Subject: Driverless stacker for small warehouses

Hello,

We build handling equipment and sell it from a catalogue to small factories and warehouses. They keep asking for a driverless pallet stacker that works without wires or marks in the floor. Please design one. We expect to sell 400 a year.

It must lift 1,400 kg with the load centre 600 mm from the fork heel, and take the fork top from 90 to 1,600 mm. Pallets are 1,200 x 800 mm to EN 13698, entered from the short side: two openings 100 mm high and 227.5 mm wide, with a 145 mm block between them.

Aisles and goods lifts are tight. Keep it within 1.9 m long, 1.05 m wide and 2.5 m high, forks up or down, and under 800 kg. It should turn within a 1.4 m radius. Our crates are 1.6 m high inside, so anything taller must come off with hand tools.

A typical customer moves 12 pallets an hour over 40 m each way, for 10 hours between charges, on a 24 V supply. We want at least 1.3 m/s laden, and a full laden lift within 15 s. The buildings are dry, with concrete floors that are uneven by up to 5 mm under the truck.

People walk in the same aisles. The truck must stop for a person in its path in both directions of travel, and has to pass ISO 3691-4.

We are a welding and machining shop. We can't fund press dies or injection moulds for this volume, and assembly is two people with hand tools and one overhead hoist.

Regards,
Product manager

## Design

**What 1,400 kg at 600 mm asks for**

The load weighs 1,400 x 9.81 = 13.7 kN. I budget 680 kg for the truck, so the laden weight is 20.4 kN. The forks rise 1,510 mm. I measure x forward from the steering axis. The heel face is at 345 mm and a 12.7 mm stop puts the load centre at 958 mm.

**Where the load stands**

| Question | Taken | Alternative | Why the alternative loses |
|---|---|---|---|
| Support | Legs under the forks, inside the pallet openings | Counterweight | 1,150 mm forks leave 750 mm of body; 800 kg would have to sit over 1,050 mm behind the front axle |
| | | Legs outside the pallet | 850 mm gap + 2 x 127 mm legs = 1,104 mm, over the width limit |
| Mast | Two stages, chains doubling the travel | One fixed stage | Rails would reach 2,100 mm; the crate takes 1,600 |
| Drive | One steered wheel | Two fixed wheels driven differentially | Every turn would drag the laden rollers sideways |
| Lift | Hydraulic cylinder | Trapezoidal screw | At about 35% efficiency it needs 4.4 kW for the 1.5 kW of a 15 s lift |
| Battery | Lithium iron phosphate, 60 kg | Lead-acid | About 155 kg for the same energy, which would bring the truck to about 815 kg, over the mass limit |

The roller bogies pivot at 990 mm, 32 mm beyond the load centre, so the load stands between the supports.

**Forks and legs in a 100 mm opening**

Each fork is 180 mm wide and the pair measures 570 mm overall. That leaves 15 mm of side play outside and 32 mm inside in the pallet. The fork is a channel of 7.94 mm S355, with two 12.7 mm stiffeners and a 15.9 mm doubler at the heel. Heel moment per fork is 6.87 kN x 613 mm = 4.2 kN m. On a section modulus of 40,400 mm³ that is 104 MPa. Weld toes are estimated at 170 MPa, still to be tested.

The legs are solid bar, 95.25 x 57.15 mm, with 4.9 mm between their tops and the fork plates. The drive wheel should carry about 4.8 kN laden and the casters 0.8 kN, so each bogie takes 7.4 kN. At the cross beam, 7.4 kN x 698 mm on 51,800 mm³ gives 100 MPa. Each of the four load rollers takes 3.7 kN and is rated 5.9 kN. The rockers swing ±11° over sills.

**Lifting through the mast**

- **Cylinder.** It pushes at half speed and twice the load: 2 x (1,400 + 111) x 9.81 + 87 x 9.81 = 30.5 kN, with estimated carriage and inner mast masses. A 50 mm bore needs 15.5 MPa before friction, which is still to be measured; relief is at 18 MPa.
- **Rod.** The 40 mm rod, taken as pinned over the full 1,953 mm, buckles at 67 kN.
- **Speed.** 7 L/min on 1,963 mm² gives 59 mm/s, or 119 mm/s at the forks.
- **Chains.** Each carries 7.4 kN and breaks at 67 kN.
- **Sheave pins.** 14.8 kN x 23 mm on a 30 mm pin gives 129 MPa, so they are toughened 42CrMo4 without a weld.
- **Carriage rollers.** They stand 420 mm apart: 13.7 kN x 676 / 420 / 2 = 11 kN each, taken as 12 with the carriage's own weight.

A hose-burst valve guards the cylinder, and two valves in series control lowering.

**One driven wheel that must keep its grip**

With rigid casters, a dip under the drive wheel would unload it. Both casters therefore ride on sprung plungers with ±11 mm of travel. The springs give 19.5 N/mm x 20 mm = 390 N each, and 605 N at the upper stop, which still leaves the drive wheel 5.6 - 1.2 = 4.4 kN laden. When the truck leans, the plunger bottoms and the caster stands solid.

The motor is fixed to the deck on the steering axis, so its cables don't twist. The price is that 90° of steering rolls the wheel 90 / 24 = 3.75°, which the drive must correct.

| Axis | Needed | Available |
|---|---|---|
| Traction | 2% of 20.4 kN x 0.115 m = 47 N m | 85 N m rated, 190 peak |
| Steering on the spot | 0.7 x 4.8 kN x 75 mm / 4 = 63 N m | 150 N m rated, 200 peak |
| Lift | 30.5 kN before friction | 31.4 kN at 16 MPa, 35.3 at relief |

At 3,000 rpm and 24:1 the 230 mm wheel runs at 1.5 m/s. A sealed slewing ring carries the wheel unit. Its 90 teeth, an 18-tooth pinion and a 40:1 reducer make 200:1, which gives 90°/s at 3,000 rpm.

**Seeing over the mast and around the body**

The raised mast reaches 2,145 mm. The navigation lidar's hood starts at 2,179 mm, so it sees over it. The post that carries it is dowelled and held by four M10 screws. Two safety scanners stand on the bumper, with a safety edge along its flanks and stern. Fork tips carry photosensors, and flaps report a seated pallet.

**What a shop without dies can make**

| Pieces | Material | Process | What it asks of the shape |
|---|---|---|---|
| Bulkhead, deck, roof, face plate, cheeks, heel bar | S355 | Laser or plasma cut, drilled or tapped | Flat plates; the deck's two gear pilots are milled in one set-up |
| Beam, legs, rails, ties, crosshead | S355 | Sawn stock | One constant section; the legs' weld bevels are milled |
| Forks | S355 | Laser, brake | Open channel |
| Stays, cover rails, post | S235 | Sawn stock | Holes or threads in the stock |
| Stubs, pivots, sheaves | S355, C45, 42CrMo4 | Turned | Round, few chuckings |
| Two middle covers | DC01 | Laser, rolled | Curved one way only |
| Skirt, console, head shell | ABS | Vacuum-formed | 3° draft, even wall |
| Lift pipe | S235 | Bent tube | One bend |

Motors, gearbox, slewing ring, cylinder, power pack, chains, casters, rollers, battery and sensors are bought.

**Leads, hose and heat**

Power units are screwed to the steel bulkhead, which cools them; the lower cover is vented, as the buildings are dry. Two looms run down beside the battery, apart from the power leads. Carriage leads hang in an energy chain behind the mast guard. The pressure hose hangs nearly straight, and a steel pipe turns the corner to the cylinder.

**Building it with two people and a hoist**

1. Weld and coat the chassis, inner mast, carriage, bumper and post.
2. Fit the cylinder, drive unit and bogies to the bare chassis on a stand.
3. Run the carriage into the inner mast, lower both into the outer rails, then fit the chains.
4. Add power parts, motors, gear guard, casters and power pack.
5. Fit electronics, post, bumper, battery and covers.

Two M16 eye bolts in the roof lift the truck. For service the battery slides out rearwards on acetal runners.

**Checked against the request**

- 1,400 kg at 600 mm: to be tested with a proof load; the stresses above stay at or below 170 MPa, but the weld toes' fatigue life has to be worked out.
- Pallet entry: met, with 10 mm over the lowered forks.
- Fork top 90 to 1,600 mm: met, 90 + 2 x 755 = 1,600 mm with the rod on its stop. The end switch trips 12 mm of stroke earlier, at about 1,576 mm, so it only slows the pump to half speed and lets the rod run on. The pump stops when the height encoder stands still; this run on to the stop is to be tested.
- Size: met, 1,725 x 950 x 2,235 mm, forks up or down.
- Mass under 800 kg: met. The pieces add up to roughly 720 kg, over the 680 kg budget, which adds 2% to the laden weight above.
- Crate: met, 1,398 mm over the dowels with post and antennas off.
- Turning radius: met, about 1,230 mm with the wheel at 90°.
- Speed: met body first, 1.5 m/s on 47 of the rated 85 N m. Forks first it is only 0.3 m/s, and the buyer has yet to be asked whether that will do. Laden lift: met, 1,486 / 119 + 24 / 59 = 12.9 s, with the last 24 mm at half speed.
- Twelve pallets an hour: to be timed. Each has 300 s, of which 80 m at 1.5 m/s takes 53 s and the lift 13 s.
- Ten hours at 24 V: to be tested. Twelve full lifts an hour at 130 A take about 141 W on average, travel 103 W and electronics 130 W, or 3.7 kWh of 4.6.
- Floors uneven by 5 mm: met. Plungers with ±6 mm of travel would cover a 5 mm dip under the drive wheel. If one bogie also stands 5 mm high, the truck leans and a caster needs 5 + 5 x 245 / 390 = 8 mm; it would bottom, and the drive wheel would lose load. Wear of the drive tyre adds up to 1.9 mm before the caster shims come out, which makes 10 mm. The plungers have ±11 mm, which lets the truck lean about 2.6° instead of 1.4° before a caster stands solid.
- Stopping for people: body first, the scanners cover the path; the stopping distance is to be tested. **Missed in part forks first**, where only the tip sensors and the scanners' side fields look out for people. Speed is held to 0.3 m/s there. A safety-rated sensor must stop the truck for anyone across its full width ahead of the forks, laden or empty. Its place has to be worked out, as a load hides that floor from the body, and may cost length.
- ISO 3691-4: **not met** while the forks-first gap stands; to be tested once it is closed.
- No press dies or injection moulds: met, as the ABS covers need only forming plugs. Hand assembly: a trial build must show it, and the hours for 400 a year, as the 32 kg drive unit goes in from below and the 60 kg battery from the rear, where the hoist can't hang over them.
- No wires or marks in the floor: met, as it navigates by lidar.

Weak spots that stay open:

- Only the drive wheel brakes, with a force of about 8% of the laden weight at the motor's peak, so the scanners must see past about 1.4 m of braking from 1.5 m/s, plus a response time that isn't worked out yet.
- The heel bar passes the cross beam by 7 mm, of which the rated load should take about 2; the proof load must confirm it.
- With a full load raised, the truck tips sideways at roughly 4.4° (about 210 mm of half-width under a centre of gravity some 1.7 m up gives 7°, and the lean on the plunger travel takes 2.6° of it), so it creeps at 0.3 m/s with forks up. That alone isn't enough: the safety controller also bars travel with the forks up, except straight in and out where a load is picked up or set down, for 1.5 m at most. A tilt test on the sprung casters must prove the margin; if it falls short, the casters must stand wider or lock while the forks are up. The limit costs time at each pallet.

**Forks first: what the model still lacks**

The person sensor called for above isn't yet in the model that follows. It holds up the release, because people share these aisles, and so does the tilt test with the forks up.

design.py (build123d, millimetres) builds the pieces and their assembly, and ends with product, the parts list, where each made piece names the folder of its shop programs. Its other words: bodies: what moves as one, the first standing still; joins: how the copies of a body hold; joints: a tree, each at 0 in the pose drawn; stops: copies that meet at the end of a range; couples: gears, screws, belts and cables; rolls: how it runs on the floor; springs: their two ends; cables: drawn only; order: each copy with the way it comes from, and how far; show: about six seconds of the product at work; along: threaded on before the wire is fixed; carries: the load of its use; yearly: how many are made in a year; spec: the ratings, loads, sizes and flows of such a product; drives: what moves each axis; tools: tool points with their payload; unit: two parts of one bought reducer or screw; harnesses: wires and cables with their ends, holds and runs, cut to length. Part 1 of 5:

FILE: design.py
"""Driverless pallet stacker: 1,400 kg at 600 mm, fork top 90 to 1,600 mm. X runs to the fork tips from the steering axis."""

import math
from functools import cache
from typing import NamedTuple

from build123d import *


X, Y, Z = Vector(1, 0, 0), Vector(0, 1, 0), Vector(0, 0, 1)
SIDES = (1, -1)  # left, right
CUT = Mode.SUBTRACT
HOME = Location()

# Stock sheet and plate
T1, T1_5, T2, T3, T5, T6, T8, T10, T13, T16, T19 = 0.76, 1.52, 1.9, 3.04, 4.76, 6.35, 7.94, 9.53, 12.7, 15.88, 19.05

# Metric fasteners
PITCH = {3: 0.5, 4: 0.7, 5: 0.8, 6: 1, 8: 1.25, 10: 1.5, 12: 1.75, 16: 2}
CLEARANCE = {3: 3.4, 4: 4.5, 5: 5.5, 6: 6.6, 8: 9, 10: 11, 12: 13.5, 16: 17.5}
CAP, BUTTON, SUNK = "ISO4762", "ISO7380", "ISO10642"
HEADS = {  # across, high, key
    CAP: {3: (5.5, 3, 2.5), 4: (7, 4, 3), 5: (8.5, 5, 4), 6: (10, 6, 5), 8: (13, 8, 6), 10: (16, 10, 8), 12: (18, 12, 10)},
    BUTTON: {4: (7.6, 2.2, 2.5), 5: (9.5, 2.75, 3), 6: (10.5, 3.3, 4), 8: (14, 4.4, 5)},
    SUNK: {4: (8.96, 2.48, 2.5)},
}
NUTS = {8: (13, 6.8), 12: (18, 6), 16: (24, 14.8), 18: (24, 4), 22: (27, 6)}  # across flats, high
WASHER = (6.4, 12, 1.6)  # ISO 7089


class Coil(NamedTuple):
    """A compression spring with closed ends."""

    wire: float
    outer: float
    active_coils: int
    free_length: float
    fitted_length: float


# Mast
MAST_X, MAST_HALF, MAST_TOP = 240, 360, 1390
RAIL_DEEP, RAIL_WIDE, RAIL_WALL = 101.6, 50.8, 12.7
RAIL_BACK, RAIL_FRONT = MAST_X - RAIL_DEEP / 2, MAST_X + RAIL_DEEP / 2
RAIL_STEP = 55
INNER_HALF = MAST_HALF - RAIL_STEP
INNER_FOOT, INNER_TOP = 85, MAST_TOP - T13
STROKE = 755  # half of the forks' rise
TOP_TIE_DEEP = 82.55
LOWER_TIE_Z, LOWER_TIE_HIGH = 130, 76.2
CROSSHEAD_DEEP, CROSSHEAD_HIGH, CROSSHEAD_HALF = 44.45, 101.6, 176
CROSSHEAD_Z = INNER_TOP - CROSSHEAD_HIGH
MAST_ROLLER_D, MAST_ROLLER_WIDE, MAST_ROLLER_RACE = 75.8, 25, 44
MAST_ROLLER_Z, CARRIAGE_ROLLER_Z = (130, 570), (135, 555)  # 12 kN on a roller at the rated load
STUB_D, STUB_COLLAR_D, STUB_COLLAR, SPIGOT_D, SPIGOT_LONG = 30, 37, 12, 25, 11
PAD_D, PAD_THICK, PAD_PEG_D, PAD_PEG_LONG, PAD_HOLE, PAD_PRESS = 37, 4, 16, 12, 14, 0.04
PAD_PLAY, PAD_SCREW = 0.2, (10, 25)  # a set screw in each stub sets the side play from inside the mast
PAD_OUT = RAIL_STEP - RAIL_WALL - PAD_PLAY - PAD_THICK
CHAIN_Y, CHAIN_R, CHAIN_DEEP, SHEAVE_Z = 199, 42, 14, 1322  # the top tie stands too close over the sheaves for a chain to jump
SHEAVE_D, SHEAVE_WIDE, SHEAVE_GROOVE, SHEAVE_BORE, SHEAVE_RACE, SHEAVE_LIP, SHEAVE_PRESS = 92, 34, 24, 55, 41, 3, 0.04
SHEAVE_FILLET, SHEAVE_SOCKET, SHEAVE_PIN_IN, SHEAVE_SPACER = 1.5, 60, 40, (38.1, 3.5)
SHEAVE_GAP = CHAIN_Y - SHEAVE_WIDE / 2 - CROSSHEAD_HALF
ANCHOR_ANGLE, ANCHOR_WIDE, ANCHOR_Z = (63.5, 101.6, 12.7), 46, 1080
ANCHOR_EYE, ANCHOR_TAIL = 45, 30
BARREL_D, PISTON_D, ROD_D, BARREL_TOP, PISTON_Z, PISTON_HIGH = 60, 50, 40, 1250, 120, 40
PORT_Y, PORT_Z, ROD_PIN_Z, ROD_SOCKET = 118, 98, CROSSHEAD_Z + 16, 32
STAY_DEEP, STAY_HIGH, STAY_HALF, STAY_Z, STAY_SLOT = 41.275, 25.4, 58, 1205, 6
GUARD_X, GUARD_HALF, GUARD_Z, GUARD_LIP = 275, 168, (85, 1120), 11
PILLAR_D, LOW_PILLAR, HIGH_PILLAR = 15.875, (148, 102), (120, 1098)
PLATE_SIZE, PLATE_Y, PLATE_Z = (112, 128), 104, 1015

# Forks and carriage
HEEL_X, FORK_LONG, FORK_WIDE, FORK_Y, FORK_TOP, FORK_FOOT, FORK_WALL, FORK_BEND = 345, 1150, 180, 195, 90, 32, T8, 12
TIP_X = HEEL_X + FORK_LONG
NOSE_X, NOSE_SHOULDER_X, NOSE_HALF, NOSE_R, NOSE_RISE, NOSE_RAMP = TIP_X - 150, TIP_X - 120, 48, 28, 14, (10, 90)
WINDOW = (185, 90, 22)
TIP_SENSOR, TIP_EYE_D, TIP_EYE_Z, TIP_CAP, TIP_CAP_X = (46, 44), 14, 66, (38, 43, 8), TIP_X - 27
STIFFENER_LONG, STIFFENER_HIGH, DOUBLER_ROOT, DOUBLER_LONG, DOUBLER_TIP = 700, 38.1, 140, 320, 16
CONDUIT_D, CONDUIT_WALL, CONDUIT_Y, CONDUIT_X = 9.525, 1, 133, (HEEL_X + 25, NOSE_X - 40)
FORK_UNDER = FORK_TOP - FORK_WALL
CONDUIT_Z = FORK_UNDER - CONDUIT_D / 2
FACE_HALF, FACE_SHOULDER, FACE_TOP_HALF, FACE_TOP, FACE_CORNER = 380, 340, 308, 485, 10
FACE_BACK, RIM_X = HEEL_X - T8, HEEL_X - 43
HAND_SLOT, HAND_SLOT_Z = (120, 28), 448
CAMERA, CAMERA_Z, CAMERA_SLOT = (25, 90, 25), 152, (64, 20)
CHEEK_Y, CHEEK_BACK, CHEEK_Z = INNER_HALF - RAIL_STEP, 208, (86, 470)
HEEL_BAR, HEEL_BAR_HALF, HEEL_BAR_TOP, HEEL_WAIST, HEEL_WAIST_Z, SWITCH_WELL = 38.1, 306, 205, (56, 92), (70, 130), 36
HEEL_BACK = FACE_BACK - HEEL_BAR  # clears the cross beam with the forks laden
PALLET_STOP, PALLET_STOP_Y, PALLET_STOP_Z = (T13, 50.8, 42), 138, 98  # the pallet meets it with the flaps 3 degrees short of their end
LUG_Z, LUG_BACK, LUG_WIDE = 330, 262, 58
LEG_NOTCH, LEG_NOTCH_R, TIP_LEAD_X, TIP_LEAD_Y = (126, 248), (12, 6), HEEL_X - 27, 140
FLAP_X, FLAP_Y, FLAP_Z, FLAP_LEAN, FLAP_SWING = HEEL_X + 5.5, 232, 235, 20, 23.3
FLAP_WAIST, FLAP_WAIST_Z = 58, (8, -38, -84)
FLAP_WIDE, FLAP_TAIL, FLAP_DROP, FLAP_ARM, FLAP_BAR, FLAP_TOE = 76, 29.8, 122, 106, 26, 180
KNUCKLE_R, HINGE_WIDE, FLAP_SWITCH, FLAP_SWITCH_OUT = 5, 60, (208, 162), 5  # a pallet brings the flap within 5.5 of the switch

# Legs and load rollers
FLOOR_GAP, LEG_WIDE, LEG_HIGH, LEG_END, LEG_BEVEL = 20, 95.25, 57.15, 885, 20
BEAM_X, BEAM_TOP = (165, 292), FLOOR_GAP + LEG_HIGH
BOGIE_X, BOGIE_HALF, ROLLER_D, ROLLER_WIDE, HUB_D, HUB_BORE = 990, 52, 80, 70, 66, 41
AXLE_D, AXLE_Z, SHIM, SPACER_D, SPACER_WALL, SPACER_PLAY, ROCKER_BUSH = 20, ROLLER_D / 2, 2, 25.4, 2.5, 0.4, (23, 10)
BEARING_D, BEARING_WIDE, BEARING_RACE, BEARING_PRESS = 47, 14, 28.6, 0.02  # 6204 in an N7 seat
ROCKER_HIGH, ROCKER_Y = 36, ROLLER_WIDE / 2 + SHIM + T10 / 2
LEG_CHEEK_X, LEG_CHEEK_TOP, LEG_CHEEK_Y = (780, 1016), 65, (LEG_WIDE + T16) / 2
AXLE_PIN, PIVOT_PIN, STOP_PIN, ROD_PIN = (4, 36), (6, 45), (6, 24), (8, 40)  # ISO 8752
STOP_ARM, STOP_HOLE = 26, 16
BOGIE_SWING = round(2 * math.degrees(math.asin((STOP_HOLE - STOP_PIN[0]) / (4 * STOP_ARM))))

# Chassis
BULKHEAD_X = BEAM_X[0]
STAY_X = (BULKHEAD_X + T3, BULKHEAD_X + T3 + STAY_DEEP)
WALL_X, WALL_HALF = BULKHEAD_X - T8, MAST_HALF - T10
SIDE_X, ROOF_Z = 126, MAST_TOP - T10
DECK_Z, SHELF_Z = 320, 784
DECK_TOP, SHELF_TOP = DECK_Z + T19, SHELF_Z + T6
CASTER_X, CASTER_Y, CASTER_HIGH, CASTER_D, CASTER_WIDE, TRAIL = 50, 245, 140, 100, 40, 35
CASTER_PLATE, CASTER_HOLES = (135, 110, 10), (105, 80)
# Each caster rides on a plunger, pressed down with 400 N (175 to 605 over its travel), so the drive wheel keeps 4 kN or more on an uneven floor.
# When the truck leans, the foot meets the pedestal and the caster stands solid. The shim comes out as the drive tyre wears.
CASTER_TRAVEL, CASTER_SPRING = 11, Coil(5, 45, 5, 90, 70)
PEDESTAL_D, PEDESTAL_BORE, PLUNGER_D, PLUNGER_BUSH, PLUNGER_SPIGOT = 69.85, 52, 50, (55, 60), (34, 4)
GUIDE_PIN, GUIDE_PIN_Z, GUIDE_SLOT, GUIDE_SLOT_R = (8, 24), 230, 8.2, 18
FOOT_TOP, PLUNGER_TOP = CASTER_HIGH + T2 + T10, DECK_Z - CASTER_SPRING.fitted_length
PEDESTAL_Z = FOOT_TOP + CASTER_TRAVEL
GUIDE_SLOT_Z = (GUIDE_PIN_Z - CASTER_TRAVEL - 1.5, GUIDE_PIN_Z + CASTER_TRAVEL - (GUIDE_SLOT - GUIDE_PIN[0]) / 2)
HOIST_X, HOIST_Y, HOIST_THREAD, HOIST_BOSS = 132, 322, 16, (34.925, 25)  # for two DIN 580 eye bolts, which come out after lifting
BUMPER_STAY_X, BUMPER_STAY = -166, 19.05
BATTERY_X, BATTERY_HALF, BATTERY_HIGH, STRAP_Y, STRAP_WIDE = (-60, 140), 270, 300, 185, 40
GUIDE, GUIDE_TAPER, GUIDE_PLAY, RUNNER, RUNNER_X, RUNNER_Y = (180, 25, T19), (40, 14), 0.4, (220, 30, 6), 25, 235
BATTERY_Z = SHELF_TOP + RUNNER[2]
BATTERY_TOP = BATTERY_Z + BATTERY_HIGH

# Drive and steering
WHEEL_D, WHEEL_WIDE, WHEEL_RIM_D, WHEEL_DISC = 230, 75, 180, 12
HELICAL_RATIO, BEVEL_RATIO, LAYSHAFT_Y, HELICAL_Z = 4, 6, 60, (248, 268)
WHEEL_Z = WHEEL_D / 2
MODULE, RING_TEETH, PINION_TEETH, GEAR_Z, GEAR_WIDE, BACKLASH = 3, 90, 18, 285, 30, 0.15
RACE_D, DRIVE_PILOT, PILOT_PLAY, LEAD_IN, CASE_FLANGE = 206, 150, 0.1, 1, (266, 15)  # the three pilots leave 0.15 of offset at most; the coupling takes 0.2
COUPLING_D, COUPLING_Z, COUPLING_HUB, COUPLING_GAP, JAWS = 55, 314, 16, 16, 3
GEAR_GUARD_R, GEAR_GUARD_BORE, GEAR_GUARD_Z, GEAR_GUARD_NOSE = 146, CASE_FLANGE[0] + 3, 274, (222, 36)
GEAR_GUARD_SPOTS, GEAR_GUARD_SLEEVE = [(0, 162), (-58, -142), (58, -142)], (12.7, 3)
STEER_Y, STEER_RATIO, STEER_RANGE, STEER_PILOT = -MODULE * (RING_TEETH + PINION_TEETH) / 2, 40, 95, 80
SHAFT_D, KEY, KEY_LONG, KEYWAY_TO = 20, 6, 22, 12.8  # DIN 6885 key
MOTOR_D, MOTOR_TOP, BRAKE_D, BRAKE_HIGH, ENCODER_HIGH = 140, 540, 126, 44, 26
BRAKE_TOP = MOTOR_TOP + BRAKE_HIGH
SERVO_Z, SERVO_SIZE, SERVO_LONG, SERVO_PILOT, SERVO_SHAFT = DECK_TOP + 115, 60, 112, 50, 14
HOME_SWITCH_X, HOME_NOTCH_D, HOME_NOTCH_DEEP, SWITCH_LONG = -117, 18, 8, 45
PUMP_Y, PUMP_Z, MANIFOLD, BUFFER, BUFFER_Z = 225, 545, (130, 120, 64), (25, 20), 573
TANK_X, TANK_WIDE, TANK_HIGH = (-80, 64), 156, 165  # 2.8 L under the filler, of which the cylinder takes 1.5
HOSE_D, HOSE_X, HOSE_CLAMP_Z, HOSE_CLAMP, OUTLET = 13, 120, 165, (40, 30, 3), (45, -95, -14)
PIPE_D, PIPE_WALL, PIPE_BEND, PIPE_TOP, PIPE_START = 9.525, 1.8, 32, 200, MAST_X - 6
PUMP_PLATE_X = WALL_X - BUFFER[1] - T5
PUMP_X = PUMP_PLATE_X - MANIFOLD[0] / 2 - 4

# Covers. A plan is the inside's (rear x, corner radius); a row is (z, plan).
COVER_X, COVER_HALF, COVER_DRAFT, SHELL_WALL = 125, 357, 3, 3
BODY_PLAN, SKIRT_PLAN, CONSOLE_PLAN, ROOF_PLAN = (-195, 256), (-210, 208), (-202, 212), (-168, 256)
SKIRT_ROWS = ([(120, (-194, 240)), (144, (-206, 216)), (168, SKIRT_PLAN)], [(168, SKIRT_PLAN), (360, SKIRT_PLAN)], [(360, SKIRT_PLAN), (400, (-206, 220)), (440, BODY_PLAN)])
CONSOLE_ROWS = ([(1116, BODY_PLAN), (1158, (-200, 223)), (1200, CONSOLE_PLAN)], [(1200, CONSOLE_PLAN), (1270, CONSOLE_PLAN)], [(1270, CONSOLE_PLAN), (1325, (-194, 223)), (1380, ROOF_PLAN)])
LOWER_COVER_Z, UPPER_COVER_Z = (442, 763), (767, 1114)
COVER_RAIL_WIDE, COVER_RAIL_FOOT, REAR_RAIL_TOP, COVER_SCREW_BACK = 38.1, 120, SHELF_TOP - 1, 18.4
CONSOLE_BAND_Z, CONSOLE_BAND_X, CONSOLE_ARM, CONSOLE_ARM_Z = (1210, 1268), 35, (122, 26, 14), 1226
HANGER_WIDE, HANGER_CRANK, HANGER_Z, HANGER_SCREW_Z, SKIRT_BOSS_Z = 40, 42, (1222, 1275, 1330), 1238, (186, 290)
VENT, VENT_Y, VENT_Z = (48, 6), 54, range(540, 680, 16)
STRIP_Z, STRIP_HIGH, STRIP_THICK, STRIP_START, STRIP_END_Y, STRIP_LEAD = 186, 24, 8, 8, 110, 70
BUMPER_HALF, BUMPER_X, BUMPER_R, BUMPER_Z, EDGE_THICK = 450, (-205, 196), (60, 140), (30, 76), 25
BUMPER_HIP_X, BUMPER_STERN_HALF, EDGE_LEAD = -80, 190, (BUMPER_X[0], -100, 56)
BUMPER_DECK, BUMPER_LUG_TOP, DRIVE_ROOM, CASTER_ROOM = BUMPER_Z[0] + T6, 106, 152, 100
SCANNER_X, SCANNER_Y, SCANNER, SCANNER_HIGH = -45, 385, 60, 78
SERVICE_ANGLE, SERVICE_INSET, ISOLATOR_Z, CHARGE_Z, SERVICE_HOLE, SERVICE_NECK = 74, 30, 545, 475, 40, 34

# Post and head
POST_X, POST, POST_WALL, POST_R, POST_TOP = 100, (88.9, 127), 4, 8, 1962
POST_FOOT, POST_FLANGE, GUSSET, DOWEL = MAST_TOP + T10, (130, 214, 12), (38, 60), (6, 16)
HEAD_X, HEAD_R, HEAD_Z, HEAD_SHOULDER, HEAD_CONE_R, HEAD_NECK_R, HEAD_TOP = 62, 131, 1956, 2024, 112, 57, 2140
HEAD_FLOOR, LEVEL_Z, LEVEL_D, LEVEL_CIRCLE, LEVEL_PILLAR_D = POST_TOP + T8, HEAD_TOP + 3, 120, 94, 12.7
LEVEL_SPRING = Coil(2, 11, 4, 20, 17)  # 170 N under each levelling screw; a turn tilts the lidar by 0.8 degrees
HEAD_BLEND, LIDAR_D, HEIGHT = 12, 75, 2235
HEAD_RIBS, HEAD_RIB_R, HEAD_RIB_SUNK, HEAD_RIB_Z = 4, 10, 4, (2020, 2116)
LAMP_Z, SOUNDER_Z, ANTENNA_X, ANTENNA_Y, ANTENNA_HIGH = 1785, 1620, 10, 45, 185
EYE_X, EYE_TILT, EYE_LEAD = -15, 30, (50, -100)

# Electrics. Places on the bulkhead are (y, z); cases are (wide, high, deep).
TRACTION_DRIVE_AT, TRACTION_DRIVE = (-15, 655), (140, 200, 45)
STEER_DRIVE_AT, STEER_DRIVE = (-162, 405), (110, 100, 38)
CONVERTER_AT, CONVERTER = (-270, 405), (84, 100, 38)
FUSE_BOX_AT, FUSE_BOX = (-245, 712), (116, 116, 45)
MINUS_BAR_AT, MINUS_BAR = (-200, 600), (176, 56, 20)
CONTACTOR_Y, CONTACTOR, CONTACT_HALF = (-140, 100), (60, 96, 45), 18
CHARGE_CONTACTOR_Z, STEER_FUSE_DROP, STEER_FUSE = 398, 35, (2, 14)
LINK_Z, LINK_WIDE, TERMINAL_DEEP, LEDGE_DEEP, FUSE_OUT_Y, CASE_FOOT = 730, 22, 52, 58, -205, 4
PANEL, PANEL_Z, PANEL_GAP = (600, 200, 8), 1265, 10
PANEL_X = WALL_X - PANEL_GAP - T5
CONTROLLER_AT, CONTROLLER = (195, 1262), (150, 170, 55)
SAFETY_AT, SAFETY = (-200, 1262), (68, 130, 85)
BOARD, BOARD_THICK, BOARD_LIFT, BOARD_HOLES = (220, 130, 3), 1.6, 10, [(x, y) for x in (-104, 0, 104) for y in (-59, 59)]
DRAW_WIRE_X, DRAW_WIRE_Y, DRAW_WIRE, DRAW_WIRE_SPOUT, DRAW_WIRE_SOCKET_Z, WIRE_ARM_Z = 243, -200, (52, 96, 60), 72, 108, 256
JUNCTION_AT, JUNCTION = (0, 330), (120, 64, 24)
TRACK_X, TRACK_Y, TRACK_FIXED_Z, TRACK_MOVING_Z, TRACK_BEND_Z, TRACK, TRACK_PITCH = 246, (48, 164), 1065, 310, 270, (28, 18), 30
BUSH_D, BUSH_BORE, LOOM_Y, TRACK_TONGUE, TRACK_BOSS = 32, 26, 322, 22, 6
BATTERY_HOLE_D, BATTERY_HOLE_BORE = 72, 64  # the battery's plug drops through it
POST_LEAD_D, TIP_LEAD_D, STRIP_LEAD_D, WIRE_EYE_D = 18, 14, 14, 6
PANEL_HOLE = 22.5  # IEC 60947


class Screws(NamedTuple):
    """Like screws. Each seat lies under a head with its Z outward; the set repeats at each place in `on`."""

    standard: str
    d: int
    length: int
    grip: float
    seats: list
    on: tuple = (HOME,)

    @property
    def placed(self):
        return self._replace(seats=[place * seat for place in self.on for seat in self.seats], on=(HOME,))


def facing(way, *points):
    """A place at each point, with its Z along way and, where it can be, its Y upward."""
    across = X if abs(Vector(way).Z) > 0.999 else Z.cross(Vector(way))
    return [Location(Plane(point, x_dir=across, z_dir=way)) for point in points]


def both(half, middle=0):
    return middle - half, middle + half


def polar(r, angle):
    return r * math.cos(math.radians(angle)), r * math.sin(math.radians(angle))


def circle_of(count, d, z, start=0):
    return [(*polar(d / 2, start + 360 * k / count), z) for k in range(count)]


def on_side(side, back, z, out=0):
    """A place on the covers' drafted flank, `back` from their front edge and `out` from their inside."""
    cos, sin = polar(1, COVER_DRAFT)
    normal = Vector(-sin, side * cos, 0)
    return facing(normal, Vector(COVER_X - back * cos, side * (COVER_HALF - back * sin), z) + normal * out)[0]


def on_corner(shape, side, angle, z, out=0):
    """A place on a cover's round corner, `angle` from straight astern."""
    rear, r = shape
    cos, sin = polar(1, COVER_DRAFT)
    centre = Vector(rear + r, side * (COVER_HALF - (COVER_X - rear - r) * sin / cos - r / cos), z)
    normal = Vector(*polar(1, 180 - side * angle), 0)
    return facing(normal, centre + normal * (r + out))[0]


def case_screws(size, d, length, *places):
    """Four screws through the foot of a cased unit whose body stands toward -X."""
    corners = [(-CASE_FOOT, y, z) for y in both(size[0] / 2 - 8) for z in both(size[1] / 2 - 6)]
    return Screws(CAP, d, length, CASE_FOOT, facing(-X, *corners), places)


def cover_screws(grip, heights, astern=(), shape=BODY_PLAN):
    seats = [on_side(side, COVER_SCREW_BACK, z, grip) for side in SIDES for z in heights]
    return Screws(BUTTON, 6, 12 if grip > 2 else 8, grip, seats + facing(-X, *[(shape[0] - grip, 0, z) for z in astern]))


# Where the copies stand
FORKS = [Pos(0, side * FORK_Y, 0) for side in SIDES]
BOGIES = [Pos(BOGIE_X, side * FORK_Y, AXLE_Z) for side in SIDES]
ROLLERS = [bogie * Pos(x, 0, 0) * Rot(-90, 0, 0) for bogie in BOGIES for x in both(BOGIE_HALF)]
ROLLER_ENDS = [roller * Rot(turn, 0, 0) * Pos(0, 0, ROLLER_WIDE / 2 - BEARING_WIDE) for roller in ROLLERS for turn in (0, 180)]
CASTERS = [Pos(CASTER_X, side * CASTER_Y, 0) for side in SIDES]
OUTER_RAILS, INNER_RAILS = ([Pos(MAST_X, side * half, 0) * Rot(0, 0, 90 + 90 * side) for side in SIDES] for half in (MAST_HALF, INNER_HALF))
STUBS = [facing(side * Y, (MAST_X, side * y, z))[0] for y, heights in ((INNER_HALF, MAST_ROLLER_Z), (CHEEK_Y, CARRIAGE_ROLLER_Z)) for side in SIDES for z in heights]
SHEAVE_STUBS = [facing(side * Y, (MAST_X, side * CROSSHEAD_HALF, SHEAVE_Z))[0] for side in SIDES]
ON_COLLAR, BEHIND_PAD = Pos(0, 0, STUB_COLLAR), Pos(0, 0, PAD_OUT - PAD_PEG_LONG - T2)
ACROSS_STUB = Pos(0, 0, -SHEAVE_PIN_IN) * Rot(0, 90, 0)
SHEAVES = [stub * Pos(0, 0, SHEAVE_GAP) for stub in SHEAVE_STUBS]
ANCHOR_BRACKETS = [Pos(BULKHEAD_X, side * CHAIN_Y, ANCHOR_Z) * Rot(-90, 0, 0) for side in SIDES]
ANCHORS = [Pos(MAST_X + way * CHAIN_R, side * CHAIN_Y, z) for way, z in ((-1, ANCHOR_Z - ANCHOR_ANGLE[2]), (1, LUG_Z)) for side in SIDES]
ANCHOR_NUTS = [anchor * Pos(0, 0, z) for anchor, grip in zip(ANCHORS, (ANCHOR_ANGLE[2],) * 2 + (T19,) * 2) for z in (grip, -NUTS[16][1])]
PILLAR_SPOTS = [(side * y, z) for y, z in (LOW_PILLAR, HIGH_PILLAR) for side in SIDES]
HINGES = [Pos(FLAP_X, side * FLAP_Y, FLAP_Z) for side in SIDES]
FLAPS = [hinge * Rot(0, -FLAP_LEAN, 0) for hinge in HINGES]
STEER, AXLE = Pos(0, STEER_Y, 0) * Rot(0, 0, 90), Pos(0, 0, WHEEL_Z) * Rot(-90, 0, 0)
LAYSHAFT, PUMP = Pos(0, LAYSHAFT_Y, 0), Pos(PUMP_X, PUMP_Y, PUMP_Z)
BUFFER_SPOTS = [(y, z) for y in both(75, PUMP_Y) for z in both(45, BUFFER_Z)]
HOSE_STUD = facing(X, (WALL_X, PORT_Y, HOSE_CLAMP_Z))
STRAPS = [Pos(0, side * STRAP_Y, 0) for side in SIDES]
GUIDES = [Pos(BATTERY_X[0] - GUIDE_TAPER[0], side * (BATTERY_HALF + GUIDE_PLAY), SHELF_TOP + GUIDE[2] / 2) * Rot(90 - 90 * side, 0, 0) for side in SIDES]
RUNNERS = [Pos(RUNNER_X, y, SHELF_TOP) for y in both(RUNNER_Y)]
HOISTS = [Pos(HOIST_X, y, ROOF_Z) for y in both(HOIST_Y)]
COUPLING_HUBS = [Pos(0, 0, COUPLING_Z), Pos(0, 0, COUPLING_Z) * Rot(0, 180, 0)]
GREASE_NIPPLE = Pos(*polar(MODULE * RING_TEETH / 2, 160), DECK_TOP)
VALVES = [PUMP * place for place in facing(-X, *[(-MANIFOLD[0] / 2, y, 0) for y in (30, -12)])]
HANGER = facing(-X, (CONSOLE_PLAN[0], 0, 0))[0]
SCANNERS = [Pos(SCANNER_X, side * SCANNER_Y, BUMPER_DECK) for side in SIDES]
SERVICE = on_corner(BODY_PLAN, -1, SERVICE_ANGLE, 0, -SERVICE_INSET)
ISOLATOR, CHARGE_SOCKET = (SERVICE * Pos(0, z, 0) for z in (ISOLATOR_Z, CHARGE_Z))
SCREEN = on_side(-1, 64, 1255, SHELL_WALL)
STOP_BUTTONS = [on_corner(CONSOLE_PLAN, side, 80, 1245, SHELL_WALL) for side in SIDES]
KEY_SWITCH, RESET_BUTTON = facing(-X, *[(CONSOLE_PLAN[0] - SHELL_WALL, y, 1235) for y in both(40)])
CONSOLE_UNITS = [SCREEN, *STOP_BUTTONS, KEY_SWITCH, RESET_BUTTON]
HEAD = Pos(HEAD_X, 0, 0)
LAMP, SOUNDER = facing(-Y, *[(POST_X, -POST[1] / 2, z) for z in (LAMP_Z, SOUNDER_Z)])
DOWELS = [Pos(POST_X + side * 22, side * 94, MAST_TOP - DOWEL[1] / 2) for side in SIDES]
ANTENNAS = [Pos(ANTENNA_X, side * ANTENNA_Y, MAST_TOP) for side in SIDES]
PALLET_CAMERA = Pos(FACE_BACK - CAMERA[0], 0, CAMERA_Z)
HEAD_CAMERA = Pos(EYE_X, 0, POST_TOP) * Rot(0, 0, 180) * Rot(0, EYE_TILT, 0) * Pos(0, 0, -34)
TRACTION_DRIVE_ON, STEER_DRIVE_ON, CONVERTER_ON, FUSE_BOX_ON, MINUS_BAR_ON = (Pos(WALL_X, *at) for at in (TRACTION_DRIVE_AT, STEER_DRIVE_AT, CONVERTER_AT, FUSE_BOX_AT, MINUS_BAR_AT))
CONTACTORS = [Pos(WALL_X, y, LINK_Z) for y in CONTACTOR_Y]
BEHIND_SERVICE = Location(Plane((0, CHARGE_CONTACTOR_Z, -T5), x_dir=Z, z_dir=Y))
CHARGE_CONTACTOR = SERVICE * BEHIND_SERVICE
FUSE_LINK_Y = (FUSE_OUT_Y, CONTACTOR_Y[0] - CONTACT_HALF)
PLUS_LINK_Y = (CONTACTOR_Y[0] + CONTACT_HALF, TRACTION_DRIVE_AT[0], CONTACTOR_Y[1] - CONTACT_HALF)
STEER_FUSE_ON = facing(-X, (WALL_X - TERMINAL_DEEP - T3, PLUS_LINK_Y[0], LINK_Z))[0]
CONTROLLER_ON, SAFETY_ON = Pos(PANEL_X, *CONTROLLER_AT), Pos(PANEL_X, *SAFETY_AT)
BOARD_ON = facing(-X, (PANEL_X - BOARD_LIFT, 0, PANEL_Z))[0]
PANEL_SPOTS = [(y, z) for y in both(PANEL[0] / 2 - 14) for z in both(PANEL[1] / 2 - 20, PANEL_Z)]
DRAW_WIRE_ON, JUNCTION_ON = Pos(DRAW_WIRE_X, DRAW_WIRE_Y, BEAM_TOP) * Rot(0, 90, 0), Pos(FACE_BACK, *JUNCTION_AT)
END_LINKS = [Pos(TRACK_X, y, z) for y, z in zip(TRACK_Y, (TRACK_FIXED_Z, TRACK_MOVING_Z))]
LIMIT_SPOT = (-292, INNER_FOOT + STROKE - 12)  # the rail's foot passes it just before the end of the stroke
SWITCHES = facing(Z, (HOME_SWITCH_X, 0, GEAR_Z + GEAR_WIDE + 2)) + facing(-X, (RAIL_BACK - 2, *LIMIT_SPOT), *[(HEEL_X + FLAP_SWITCH_OUT, side * FLAP_SWITCH[0], FLAP_SWITCH[1]) for side in SIDES])
SWITCH_NUTS = facing(Z, (HOME_SWITCH_X, 0, DECK_TOP)) + facing(-X, (WALL_X, *LIMIT_SPOT), *[(FACE_BACK, side * FLAP_SWITCH[0], FLAP_SWITCH[1]) for side in SIDES])
DECK_BUSHES = facing(Z, (-85, 225, DECK_TOP), (-85, -225, DECK_TOP), (HOSE_X, PORT_Y, DECK_TOP), (112, -290, DECK_TOP))
SHELF_BUSHES = facing(Z, (128, LOOM_Y, SHELF_TOP), (128, -LOOM_Y, SHELF_TOP))
BATTERY_HOLE, HEAD_BUSHES = facing(-Z, (-106, -110, SHELF_Z))[0], facing(Z, (*EYE_LEAD, HEAD_FLOOR))
WALL_BUSHES = facing(-X, (WALL_X, TRACK_Y[0], 1135), (WALL_X, PORT_Y, PORT_Z), (WALL_X, DRAW_WIRE_Y, DRAW_WIRE_SOCKET_Z))
TIE_MOUNTS = {  # the piece that each one is stuck to, and its place; the bundle runs along its Y
    "right 1": ("Bulkhead-1", *facing(-X, (WALL_X, -LOOM_Y, 1060))),
    "right 2": ("Bulkhead-1", *facing(-X, (WALL_X, -LOOM_Y, 910))),
    "right 3": ("Bulkhead-1", *facing(-X, (WALL_X, -LOOM_Y, 700))),
    "right 4": ("Bulkhead-1", *facing(-X, (WALL_X, -LOOM_Y, 590))),
    "right 5": ("Deck-1", Pos(70, -245, DECK_TOP) * Rot(0, 0, 90)),
    "right 6": ("Bulkhead-1", *facing(-X, (WALL_X, -185, 200))),
    "left 1": ("Bulkhead-1", *facing(-X, (WALL_X, LOOM_Y, 1060))),
    "left 2": ("Bulkhead-1", *facing(-X, (WALL_X, LOOM_Y, 910))),
    "left 3": ("Bulkhead-1", *facing(-X, (WALL_X, LOOM_Y + 8, 715))),
    "left 4": ("Bulkhead-1", facing(-X, (WALL_X, 150, 656))[0] * Rot(0, 0, 90)),
    "left 5": ("Deck-1", Pos(60, 312, DECK_TOP) * Rot(0, 0, 90)),
    "console": ("Roof-1", facing(-Z, (-40, 0, ROOF_Z))[0] * Rot(0, 0, 90)),
    "head": ("Roof-1", *facing(-Z, (70, 110, ROOF_Z))),
    "cheek": ("Carriage cheek-1", facing(-Y, (284, CHEEK_Y - T16, 445))[0] * Rot(0, 0, -60)),
    "face": ("Face plate-1", facing(-X, (FACE_BACK, 150, 390))[0] * Rot(0, 0, 20)),
    "heel 1": ("Face plate-1", facing(-X, (FACE_BACK, 95, 245))[0] * Rot(0, 0, -70)),
    "heel 2": ("Face plate-1", facing(-X, (FACE_BACK, -95, 245))[0] * Rot(0, 0, 70)),
}

# Screws. Those that go into metal, and the switches' nuts, are set with medium thread-locker.
CASTER_SCREWS = Screws(CAP, 10, 20, 6 + T2, facing(-Z, *[(x, y, CASTER_HIGH - 6) for x in both(CASTER_HOLES[0] / 2) for y in both(CASTER_HOLES[1] / 2)]), CASTERS)
RING_SCREWS = Screws(CAP, 12, 40, T19, facing(Z, *circle_of(8, 180, DECK_TOP, 22.5)))
CASE_SCREWS = Screws(CAP, 10, 35, CASE_FLANGE[1], facing(-Z, *[(*polar(117, angle), GEAR_Z - CASE_FLANGE[1]) for angle in (40, 140, 195, 245, 295, 345)]))
WHEEL_SCREWS = Screws(CAP, 12, 25, WHEEL_DISC, facing(-Z, *circle_of(5, 80, 0)), [AXLE])
MOTOR_SCREWS = Screws(CAP, 10, 30, 12, facing(Z, *circle_of(4, 220, DECK_TOP + 12, 45)))
BRAKE_SCREWS = Screws(CAP, 6, 55, BRAKE_HIGH, facing(Z, *circle_of(3, 112, BRAKE_TOP)))
ENCODER_SCREWS = Screws(CAP, 3, 8, 3, facing(Z, *circle_of(2, 68, BRAKE_TOP + 3)))
REDUCER_SCREWS = Screws(CAP, 6, 25, 10, facing(Z, *circle_of(4, 100, DECK_TOP + 10, 45)), [STEER])
SERVO_SCREWS = Screws(CAP, 5, 16, 7, facing(Z, *circle_of(4, 70, SERVO_Z + 7, 45)), [STEER])
PINION_SCREWS = Screws(CAP, 6, 16, T3, facing(-Z, (0, 0, GEAR_Z - T3)), [STEER])
GEAR_GUARD_SCREWS = Screws(CAP, 6, 60, DECK_Z - GEAR_GUARD_Z + T3, facing(-Z, *[(*spot, GEAR_GUARD_Z - T3) for spot in GEAR_GUARD_SPOTS]))
MANIFOLD_SCREWS = Screws(CAP, 10, 20, T5, facing(X, *[(PUMP_PLATE_X + T5 - PUMP_X, y, 0) for y in both(41)]), [PUMP])
BUFFER_SCREWS = Screws(CAP, 8, 12, T5, facing(-X, *[(PUMP_PLATE_X, *spot) for spot in BUFFER_SPOTS]))
HOSE_SCREWS = Screws(CAP, 6, 25, 15, facing(-X, *[(HOSE_X - 15, y, HOSE_CLAMP_Z) for y in both(13, PORT_Y)]))
SHEAVE_SCREWS = Screws(BUTTON, 8, 16, T3, facing(Z, (0, 0, SHEAVE_GAP + SHEAVE_WIDE + T3)), SHEAVE_STUBS)
ANCHOR_SCREWS = Screws(CAP, 12, 20, T8, facing(-X, (-T8, 42, 0), (-T8, 80, 0)), ANCHOR_BRACKETS)
STAY_SCREWS = Screws(CAP, 8, 60, STAY_X[1] + 7 - BULKHEAD_X, facing(X, *[(STAY_X[1] + 7, y, STAY_Z) for y in both(43)]))
RAIL_CAP_SCREWS = Screws(BUTTON, 6, 20, T10, facing(Z, *[(x, 28, MAST_TOP) for x in both((RAIL_DEEP - RAIL_WALL) / 2)]), OUTER_RAILS)
GUARD_SCREWS = Screws(BUTTON, 6, 12, T1_5, facing(X, *[(GUARD_X + T1_5, *spot) for spot in PILLAR_SPOTS]))
PILLAR_SCREWS = Screws(CAP, 6, 20, T8, facing(-X, *[(WALL_X, *spot) for spot in PILLAR_SPOTS]))
HINGE_SCREWS = Screws(BUTTON, 4, 8, 2, facing(X, *[(HEEL_X + 2 - FLAP_X, y, -42) for y in both(24)]), HINGES)
FLAP_SCREWS = Screws(BUTTON, 4, 8, T3, facing(X, *[(KNUCKLE_R + T3, y, -18) for y in both(20)]), FLAPS)
TIP_SCREWS = Screws(SUNK, 4, 12, T5, facing(X, *[(TIP_X, y, TIP_EYE_Z) for y in both(15)]), FORKS)
CAMERA_SCREWS = Screws(CAP, 3, 6, T2, facing(-X, *[(-T2, y, 0) for y in both(22.5)]), [PALLET_CAMERA, HEAD_CAMERA])
CAMERA_BRACKET_SCREWS = Screws(CAP, 5, 8, T2, facing(-X, *[(FACE_BACK - T2, y, CAMERA_Z + 42) for y in both(20)]))
EYE_BRACKET_SCREWS = Screws(CAP, 5, 8, T2, facing(-Z, *[(EYE_X - 26, y, POST_TOP - T2) for y in both(54)]))
TRACK_BRACKET_SCREWS = Screws(CAP, 5, 16, T8, facing(-X, *[(WALL_X, TRACK_Y[0] + 44, z) for z in both(10, TRACK_FIXED_Z - 15)]))
END_LINK_SCREWS = Screws(BUTTON, 4, 12, T5, facing(Y, *[(x, TRACK[1] / 2 + TRACK_BOSS + T5, -14) for x in both(6)]), END_LINKS)
TRACK_ARM_SCREWS = Screws(CAP, 6, 16, T5, facing(-Y, *[(TRACK_X, CHEEK_Y - T16 - T5, TRACK_MOVING_Z - z) for z in (75, 95)]))
WIRE_ARM_SCREWS = TRACK_ARM_SCREWS._replace(seats=facing(Y, *[(x, -y, z) for x, y, z in (seat.position for seat in TRACK_ARM_SCREWS.seats)]))
BUMPER_SCREWS = Screws(BUTTON, 8, 16, T6, [seat for side in SIDES for seat in facing(side * Y, *[(x, side * (MAST_HALF + T6), 92) for x in (140, 176)])])
BUMPER_STAY_SCREWS = Screws(BUTTON, 8, 20, T6, facing(-Z, (BUMPER_STAY_X, 0, BUMPER_Z[0])))
SCANNER_SCREWS = Screws(CAP, 4, 8, T3, facing(X, *[(SCANNER / 2 + T3, y, 30) for y in both(20)]), SCANNERS)
SCANNER_FOOT_SCREWS = Screws(CAP, 5, 10, T3, facing(Z, *[(SCANNER / 2 + 22, y, T3) for y in both(14)]), SCANNERS)
SERVICE_SCREWS = Screws(CAP, 5, 16, T5, facing(Z, *[(x, 0, 0) for x in both(26)]), [ISOLATOR, CHARGE_SOCKET])
SERVICE_FOOT_SCREWS = Screws(CAP, 6, 16, T5, facing(Y, *[(x, DECK_TOP + T5, -24) for x in both(42)]), [SERVICE])
HANDLE_SCREWS = Screws(CAP, 4, 20, 12, facing(Z, (0, 0, SERVICE_INSET + 10)), [ISOLATOR])
CHARGE_CONTACTOR_SCREWS = case_screws(CONTACTOR, 5, 10, CHARGE_CONTACTOR)
RUNNER_SCREWS = Screws(SUNK, 4, 12, RUNNER[2] - 0.5, facing(Z, *[(x, 0, RUNNER[2] - 0.5) for x in both(RUNNER[0] / 2 - 20)]), RUNNERS)
STRAP_FOOT_SCREWS = Screws(CAP, 6, 10, T3, facing(Z, (BATTERY_X[0] - 24, 0, SHELF_TOP + T3)), STRAPS)
STRAP_HEAD_SCREWS = Screws(CAP, 6, 10, T3, facing(-X, (WALL_X - T3, 0, BATTERY_TOP + 16)), STRAPS)  # a key reaches them under the console
POST_SCREWS = Screws(CAP, 10, 20, T10, facing(Z, *[(x, y, POST_FOOT) for x in both(46, POST_X) for y in both(88)]))
HEAD_SCREWS = Screws(BUTTON, 4, 12, SHELL_WALL, [facing((*polar(1, angle), 0), (*polar(HEAD_R + SHELL_WALL - 0.4, angle), POST_TOP + T8 / 2))[0] for angle in (45, 135, 225, 315)], [HEAD])
LEVEL_SCREWS = Screws(BUTTON, 6, 35, T5, facing(Z, *circle_of(3, LEVEL_CIRCLE, LEVEL_Z + T5, 60)), [HEAD])
LIDAR_SCREWS = Screws(SUNK, 4, 12, T5, facing(-Z, *circle_of(3, 56, LEVEL_Z)), [HEAD])
LAMP_SCREWS = Screws(BUTTON, 4, 10, 5, facing(Z, *circle_of(2, 72, 5, 90)), [LAMP])
SOUNDER_SCREWS = Screws(BUTTON, 4, 10, 5, facing(Z, *circle_of(2, 88, 5, 90)), [SOUNDER])
SKIRT_SCREWS, CONSOLE_SCREWS = cover_screws(SHELL_WALL + WASHER[2], (145, 280, 420), SKIRT_BOSS_Z, SKIRT_PLAN), cover_screws(SHELL_WALL + WASHER[2], (1140, 1355))
HANGER_SCREWS = Screws(BUTTON, 6, 16, T3 + SHELL_WALL + WASHER[2], facing(Z, (0, HANGER_SCREW_Z, SHELL_WALL + WASHER[2])), [HANGER])
LOWER_COVER_SCREWS, UPPER_COVER_SCREWS = cover_screws(T1_5, (470, 735), (470, 735)), cover_screws(T1_5, (820, 1085), (778,))
TRACTION_DRIVE_SCREWS, STEER_DRIVE_SCREWS = case_screws(TRACTION_DRIVE, 5, 12, TRACTION_DRIVE_ON), case_screws(STEER_DRIVE, 5, 12, STEER_DRIVE_ON)
CONVERTER_SCREWS, FUSE_BOX_SCREWS = case_screws(CONVERTER, 5, 12, CONVERTER_ON), case_screws(FUSE_BOX, 5, 12, FUSE_BOX_ON)
MINUS_BAR_SCREWS, CONTACTOR_SCREWS = case_screws(MINUS_BAR, 5, 12, MINUS_BAR_ON), case_screws(CONTACTOR, 5, 12, *CONTACTORS)
POWER_SCREWS = Screws(CAP, 5, 12, CASE_FOOT, [seat for unit in (TRACTION_DRIVE_SCREWS, STEER_DRIVE_SCREWS, CONVERTER_SCREWS, FUSE_BOX_SCREWS, MINUS_BAR_SCREWS, CONTACTOR_SCREWS) for seat in unit.placed.seats])
CONTROLLER_SCREWS, SAFETY_SCREWS = case_screws(CONTROLLER, 4, 10, CONTROLLER_ON), case_screws(SAFETY, 4, 10, SAFETY_ON)
CONTROL_SCREWS = Screws(CAP, 4, 10, CASE_FOOT, CONTROLLER_SCREWS.placed.seats + SAFETY_SCREWS.placed.seats)
DRAW_WIRE_SCREWS, JUNCTION_SCREWS = case_screws(DRAW_WIRE, 5, 12, DRAW_WIRE_ON), case_screws(JUNCTION, 4, 10, JUNCTION_ON)
PANEL_SCREWS = Screws(CAP, 6, 25, T5 + PANEL_GAP, facing(-X, *[(PANEL_X, *spot) for spot in PANEL_SPOTS]))
BOARD_SCREWS = Screws(CAP, 3, 6, BOARD_THICK, facing(Z, *[(*spot, BOARD_THICK) for spot in BOARD_HOLES]), [BOARD_ON])


# Sketches and features

def outline(corners):
    """A face through corners (u, v) or (u, v, radius)."""
    points, turns = [Vector(*corner[:2]) for corner in corners], []
    for k, (corner, point) in enumerate(zip(corners, points)):
        if len(corner) < 3 or not corner[2]:
            turns.append([point])
            continue
        back, on = (points[k - 1] - point).normalized(), (points[(k + 1) % len(points)] - point).normalized()
        half = math.acos(back.dot(on)) / 2
        reach, rise = corner[2] / math.tan(half), corner[2] / math.sin(half) - corner[2]
        turns.append([point + back * reach, point + (back + on).normalized() * rise, point + on * reach])
    edges = []
    for turn, following in zip(turns, turns[1:] + turns[:1]):
        if len(turn) > 1:
            edges.append(Edge.make_three_point_arc(*turn))
        edges.append(Edge.make_line(turn[-1], following[0]))
    return Face(Wire(edges))


def oblong(us, vs, r=0):
    return outline([(us[0], vs[0], r), (us[1], vs[0], r), (us[1], vs[1], r), (us[0], vs[1], r)])


def centred(size, u=0, v=0):
    return oblong(both(size[0] / 2, u), both(size[1] / 2, v), *size[2:])


def mirrored(corners):
    """The corners, then their mirror image across the U axis."""
    return corners + [(u, -v, *r) for u, v, *r in reversed(corners)]


def folded(path, t, r):
    """The section of a bent sheet: one face follows path, the metal lies to its left; r, or a corner's third number, is the inner radius."""
    points = [Vector(*corner[:2]) for corner in path]
    normals = [Z.cross((b - a).normalized()) for a, b in zip(points, points[1:])]
    near, far = [], []
    for corner, point, before, after in zip(path, points, normals[:1] + normals, normals + normals[-1:]):
        turn, inner = before.cross(after).Z, corner[2] if len(corner) > 2 else r
        radii = (0, 0) if abs(turn) < 1e-9 else (inner + t, inner) if turn > 0 else (inner, inner + t)
        other = point + (before + after) * (t / (1 + before.dot(after)))
        near.append((point.X, point.Y, radii[0]))
        far.append((other.X, other.Y, radii[1]))
    return outline(near + far[::-1])


def plan(shape, grow=0, front=COVER_X):
    """The body's D-shaped plan, from the left front corner round the stern."""
    cos, sin = polar(1, COVER_DRAFT)
    rear, half = shape[0] - grow, COVER_HALF + grow / cos
    return mirrored([(front, half + (front - COVER_X) * sin / cos), (rear, half + (rear - COVER_X) * sin / cos, shape[1] + grow)])


def gear(teeth):
    """Involute spur teeth of 20 degrees, one of them on +X."""
    pitch_r, pressure = MODULE * teeth / 2, math.radians(20)
    base_r, root_r, tip_r = pitch_r * math.cos(pressure), pitch_r - 1.25 * MODULE, pitch_r + MODULE
    start_r = max(base_r, root_r)

    def half_angle(r):
        roll = math.acos(base_r / max(r, base_r))
        return math.degrees((math.pi * MODULE / 2 - BACKLASH) / (2 * pitch_r) + math.tan(pressure) - pressure - math.tan(roll) + roll)

    edges = []
    for k in range(teeth):
        middle = 360 * k / teeth
        for way in SIDES:
            flank = [polar(r, middle + way * half_angle(r)) for r in (root_r, start_r, (start_r + tip_r) / 2, tip_r)]
            edges.append(Edge.make_three_point_arc(*flank[1:]))
            if start_r > root_r:
                edges.append(Edge.make_line(*flank[:2]))
        edges.append(Edge.make_three_point_arc(*(polar(tip_r, middle + way * half_angle(tip_r)) for way in (-1, 0, 1))))
        edges.append(Edge.make_line(polar(root_r, middle + half_angle(root_r)), polar(root_r, middle + 360 / teeth - half_angle(root_r))))
    return Face(Wire(edges))


def along_x(sketch, xs, mode=Mode.ADD):
    """Extrudes a (y, z) sketch."""
    extrude(Plane.YZ.offset(xs[0]) * sketch, xs[1] - xs[0], dir=X, mode=mode)


def along_y(sketch, ys, mode=Mode.ADD):
    """Extrudes an (x, z) sketch."""
    extrude(Plane.XZ.offset(-ys[0]) * sketch, ys[1] - ys[0], dir=Y, mode=mode)


def along_z(sketch, zs, mode=Mode.ADD):
    """Extrudes an (x, y) sketch."""
    extrude(Plane.XY.offset(zs[0]) * sketch, zs[1] - zs[0], dir=Z, mode=mode)


def block(xs, ys, zs, r=0, mode=Mode.ADD):
    along_z(oblong(xs, ys, r), zs, mode)


def turned(profile, mode=Mode.ADD, place=HOME):
    """Revolves an (r, z) profile about the Z axis of place."""
    revolve(place * (Plane.XZ * outline(profile)), Axis.Z.located(place), mode=mode)


def disc(d, zs, places=(HOME,), mode=Mode.ADD):
    """A cylinder on the Z axis of each place."""
    with Locations(*[place * Pos(0, 0, sum(zs) / 2) for place in places]):
        Cylinder(d / 2, zs[1] - zs[0], mode=mode)


def bore(d, zs, places=(HOME,)):
    disc(d, zs, places, CUT)


def hexagon(flats):
    return outline([polar(flats / math.sqrt(3), 60 * k) for k in range(6)])


def clear(screws):
    """Clearance holes under the heads."""
    bore(CLEARANCE[screws.d], (-screws.grip - 1, 1), screws.seats)
    if screws.standard == SUNK:
        across = HEADS[SUNK][screws.d][0]
        for seat in screws.seats:
            turned([(0, 1), (across / 2 + 1, 1), (0, -across / 2)], CUT, seat)


def tap_through(screws, t):
    bore(screws.d, (-screws.grip - t, -screws.grip), screws.seats)


def tap_blind(d, deep, places):
    """Tapped holes from each place inward, drilled three pitches deeper."""
    bore(d, (-deep, 1), places)
    bore(round(d - PITCH[d], 1), (-deep - 3 * PITCH[d], 0), places)


def mouths(screws):
    return [seat * Pos(0, 0, -screws.grip) for seat in screws.seats]


def sockets(screws):
    """The tapped holes of a bought unit."""
    bore(screws.d, (-screws.length - 2, -screws.grip), screws.seats)


def cased(size, screws):
    """A unit's foot and case, standing toward -X."""
    wide, high, deep = size
    along_x(centred((wide, high, 3)), (-CASE_FOOT, 0))
    along_x(centred((wide, high - 24, 4)), (-deep, -CASE_FOOT))
    clear(screws)


def flat_shaft(zs, play=0, mode=Mode.ADD, d=SHAFT_D):
    """A motor's shaft end with its two driving flats."""
    with BuildSketch(mode=Mode.PRIVATE) as section:
        Circle(d / 2 + play)
        Rectangle(0.8 * d + 2 * play, 2 * d, mode=Mode.INTERSECT)
    along_z(section.sketch, zs, mode)


def swell(rows, grow, front=COVER_X, mode=Mode.ADD):
    """A cover's body, lofted through its rows. Where it leans away from its upright band it grows more, so that the wall stays even."""
    (low, band), (high, _) = rows[1]

    def section(z, shape):
        rise = max(low - z, z - high, 1) / 2
        stern, corner = shape[0] - band[0], 0.7 * (shape[0] - band[0]) + 0.4 * (shape[1] - band[1])
        stern, corner = (grow * (math.hypot(1, run / rise) - 1) for run in (stern, corner))
        return Plane.XY.offset(z) * outline(plan((shape[0] - stern, shape[1] - (corner - 0.7 * stern) / 0.4), grow, front))

    for stretch in rows:
        loft([section(*row) for row in stretch], ruled=len(stretch) == 2, mode=mode)


# Chassis weldment

def make_cross_beam():
    with BuildPart() as beam:
        block(BEAM_X, both(MAST_HALF), (FLOOR_GAP, BEAM_TOP))
        bore(SPIGOT_D, (-SPIGOT_LONG - 3, 0), [Pos(MAST_X, 0, BEAM_TOP)])  # the cylinder's foot seat
        tap_blind(DRAW_WIRE_SCREWS.d, 12, mouths(DRAW_WIRE_SCREWS.placed))
    return beam.part


def make_leg():
    with BuildPart() as leg:
        block((BEAM_X[1], LEG_END), both(LEG_WIDE / 2), (FLOOR_GAP, BEAM_TOP))
        chamfer(leg.edges().filter_by(Axis.Y).group_by(Axis.X)[0], LEG_BEVEL)  # the double-bevel weld to the beam fills these, and bears 100 MPa at the rated load
    return leg.part

def make_leg_cheek():
    back, front = (x - BOGIE_X for x in LEG_CHEEK_X)
    low, high = FLOOR_GAP - AXLE_Z, LEG_CHEEK_TOP - AXLE_Z
    with BuildPart() as cheek:
        along_y(outline([(back, low), (front, low, 18), (front, high, 20), (back, high)]), both(T16 / 2))
        bore(AXLE_D, both(T16), facing(Y, (0, 0, 0)))
        bore(STOP_PIN[0], both(T16), facing(Y, (-STOP_ARM, 0, 0)))
        bore(PIVOT_PIN[0], (low, high))
    return cheek.part


def rail_section():
    half, gap = RAIL_DEEP / 2, RAIL_DEEP / 2 - RAIL_WALL
    return outline([(-half, 0), (half, 0), (half, RAIL_WIDE), (gap, RAIL_WIDE), (gap, RAIL_WALL), (-gap, RAIL_WALL), (-gap, RAIL_WIDE), (-half, RAIL_WIDE)])


def make_outer_rail():
    with BuildPart() as rail:
        along_z(rail_section(), (BEAM_TOP, ROOF_Z))
        tap_blind(RAIL_CAP_SCREWS.d, 14, mouths(RAIL_CAP_SCREWS))
    return rail.part


def make_side_plate():
    corners = [(SIDE_X, FLOOR_GAP), (BULKHEAD_X, FLOOR_GAP), (BULKHEAD_X, BEAM_TOP), (RAIL_BACK, BEAM_TOP), (RAIL_BACK, ROOF_Z), (SIDE_X, ROOF_Z)]
    with BuildPart() as plate:
        along_y(outline(corners), (WALL_HALF, MAST_HALF))
        tap_through(BUMPER_SCREWS, T10)
    return plate.part


def make_bulkhead():
    with BuildPart() as wall:
        block((WALL_X, BULKHEAD_X), both(WALL_HALF), (FLOOR_GAP, ROOF_Z))
        bore(BUSH_D, (-T8, 0), WALL_BUSHES)
        bore(12, (-T8, 0), SWITCH_NUTS[1:2])
        bore(8, (-T8, 0), facing(-X, *[(WALL_X, *spot) for spot in BUFFER_SPOTS]))
        bore(8, (0, T8), HOSE_STUD)
        for screws in (ANCHOR_SCREWS, PILLAR_SCREWS, TRACK_BRACKET_SCREWS):
            clear(screws.placed)
        for screws in (POWER_SCREWS, PANEL_SCREWS, STAY_SCREWS, STRAP_HEAD_SCREWS):
            tap_through(screws.placed, T8)
    return wall.part


def floor_plan():
    """Deck and shelf: inside the cover rails, and up to the bulkhead."""
    return outline([(WALL_X, WALL_HALF), (SIDE_X - 4, WALL_HALF), *plan(BODY_PLAN, -T6 - 0.1)[1:3], (SIDE_X - 4, -WALL_HALF), (WALL_X, -WALL_HALF)])


def make_deck():
    with BuildPart() as deck:
        along_z(floor_plan(), (DECK_Z, DECK_TOP))
        bore(DRIVE_PILOT, (DECK_Z, DECK_TOP))  # H8, for the slewing ring below and the motor above
        bore(STEER_PILOT, (DECK_Z, DECK_TOP), [STEER])  # H8, for the reducer
        chamfer([edge for edge in deck.edges().filter_by(GeomType.CIRCLE).group_by(Axis.Z)[-1] if edge.is_closed], LEAD_IN)
        bore(6, (-T19, 0), [GREASE_NIPPLE])  # over the ring's teeth
        bore(BUSH_D, (-T19, 0), DECK_BUSHES)
        bore(12, (-T19, 0), SWITCH_NUTS[:1])
        clear(RING_SCREWS)
        for screws in (MOTOR_SCREWS, REDUCER_SCREWS, SERVICE_FOOT_SCREWS, GEAR_GUARD_SCREWS):
            tap_through(screws.placed, T19)
    return deck.part


def make_shelf():
    with BuildPart() as shelf:
        along_z(floor_plan(), (SHELF_Z, SHELF_TOP))
        bore(BUSH_D, (-T6, 0), SHELF_BUSHES)
        bore(BATTERY_HOLE_D, (-T6, 0), [BATTERY_HOLE])
        tap_through(STRAP_FOOT_SCREWS.placed, T6)
        tap_through(RUNNER_SCREWS.placed, T6)
    return shelf.part


def make_roof():
    with BuildPart() as roof:
        along_z(outline([(RAIL_BACK - 4, MAST_HALF), (COVER_X, MAST_HALF), *plan(ROOF_PLAN, SHELL_WALL)[1:3], (COVER_X, -MAST_HALF), (RAIL_BACK - 4, -MAST_HALF)]), (ROOF_Z, MAST_TOP))
        along_z(centred((60, 90, 15), POST_X), (ROOF_Z, MAST_TOP), CUT)
        tap_through(POST_SCREWS, T10)
        bore(DOWEL[0], (-T10, DOWEL[1]), DOWELS)
        bore(12, (-T10, 0), ANTENNAS)
        bore(CLEARANCE[HOIST_THREAD], (0, T10), HOISTS)
    return roof.part


def make_hoist_boss():
    return make_ring(HOIST_THREAD, *HOIST_BOSS)


def make_console_arm():
    """Reaches back from the cover rail under the console's band, and takes the blow on a stop button."""
    (long, root, tip), step = CONSOLE_ARM, COVER_RAIL_WIDE + 2
    with BuildPart() as arm:
        along_y(outline([(2, -T6), (step, -T6), (step + 25, -T3), (long, -T3, 4), (long, -tip, 4), (step, -root), (2, -root, 4)]), both(T8 / 2))
    return arm.part


def make_console_hanger():
    foot, knee, shoulder = HANGER_Z
    with BuildPart() as hanger:
        along_x(folded([(ROOF_Z, -T3 - HANGER_CRANK), (shoulder, -T3 - HANGER_CRANK), (knee, -T3), (foot, -T3)], T8, T8), both(HANGER_WIDE / 2))
        tap_through(HANGER_SCREWS, T8)
    return hanger.part


def make_skirt_boss():
    long = BUMPER_STAY_X - BUMPER_STAY / 2 - SKIRT_PLAN[0]
    with BuildPart() as boss:
        disc(PILLAR_D, (-long, 0))
        tap_blind(SKIRT_SCREWS.d, 12, [HOME])
    return boss.part


def pedestal_bore():
    """Lead-in, H7 seat and shoulder for the bush."""
    seat, shoulder = PLUNGER_BUSH[0] / 2, PEDESTAL_Z + PLUNGER_BUSH[1] + LEAD_IN
    return [(seat + LEAD_IN, PEDESTAL_Z), (seat, PEDESTAL_Z + LEAD_IN), (seat, shoulder), (PEDESTAL_BORE / 2, shoulder)]


def make_pedestal():
    with BuildPart() as tube:
        turned([*pedestal_bore(), (PEDESTAL_BORE / 2, DECK_Z), (PEDESTAL_D / 2, DECK_Z), (PEDESTAL_D / 2, PEDESTAL_Z)])
        bore(GUIDE_PIN[0], (0, PEDESTAL_D), facing(-X, (0, 0, GUIDE_PIN_Z)))
    return tube.part
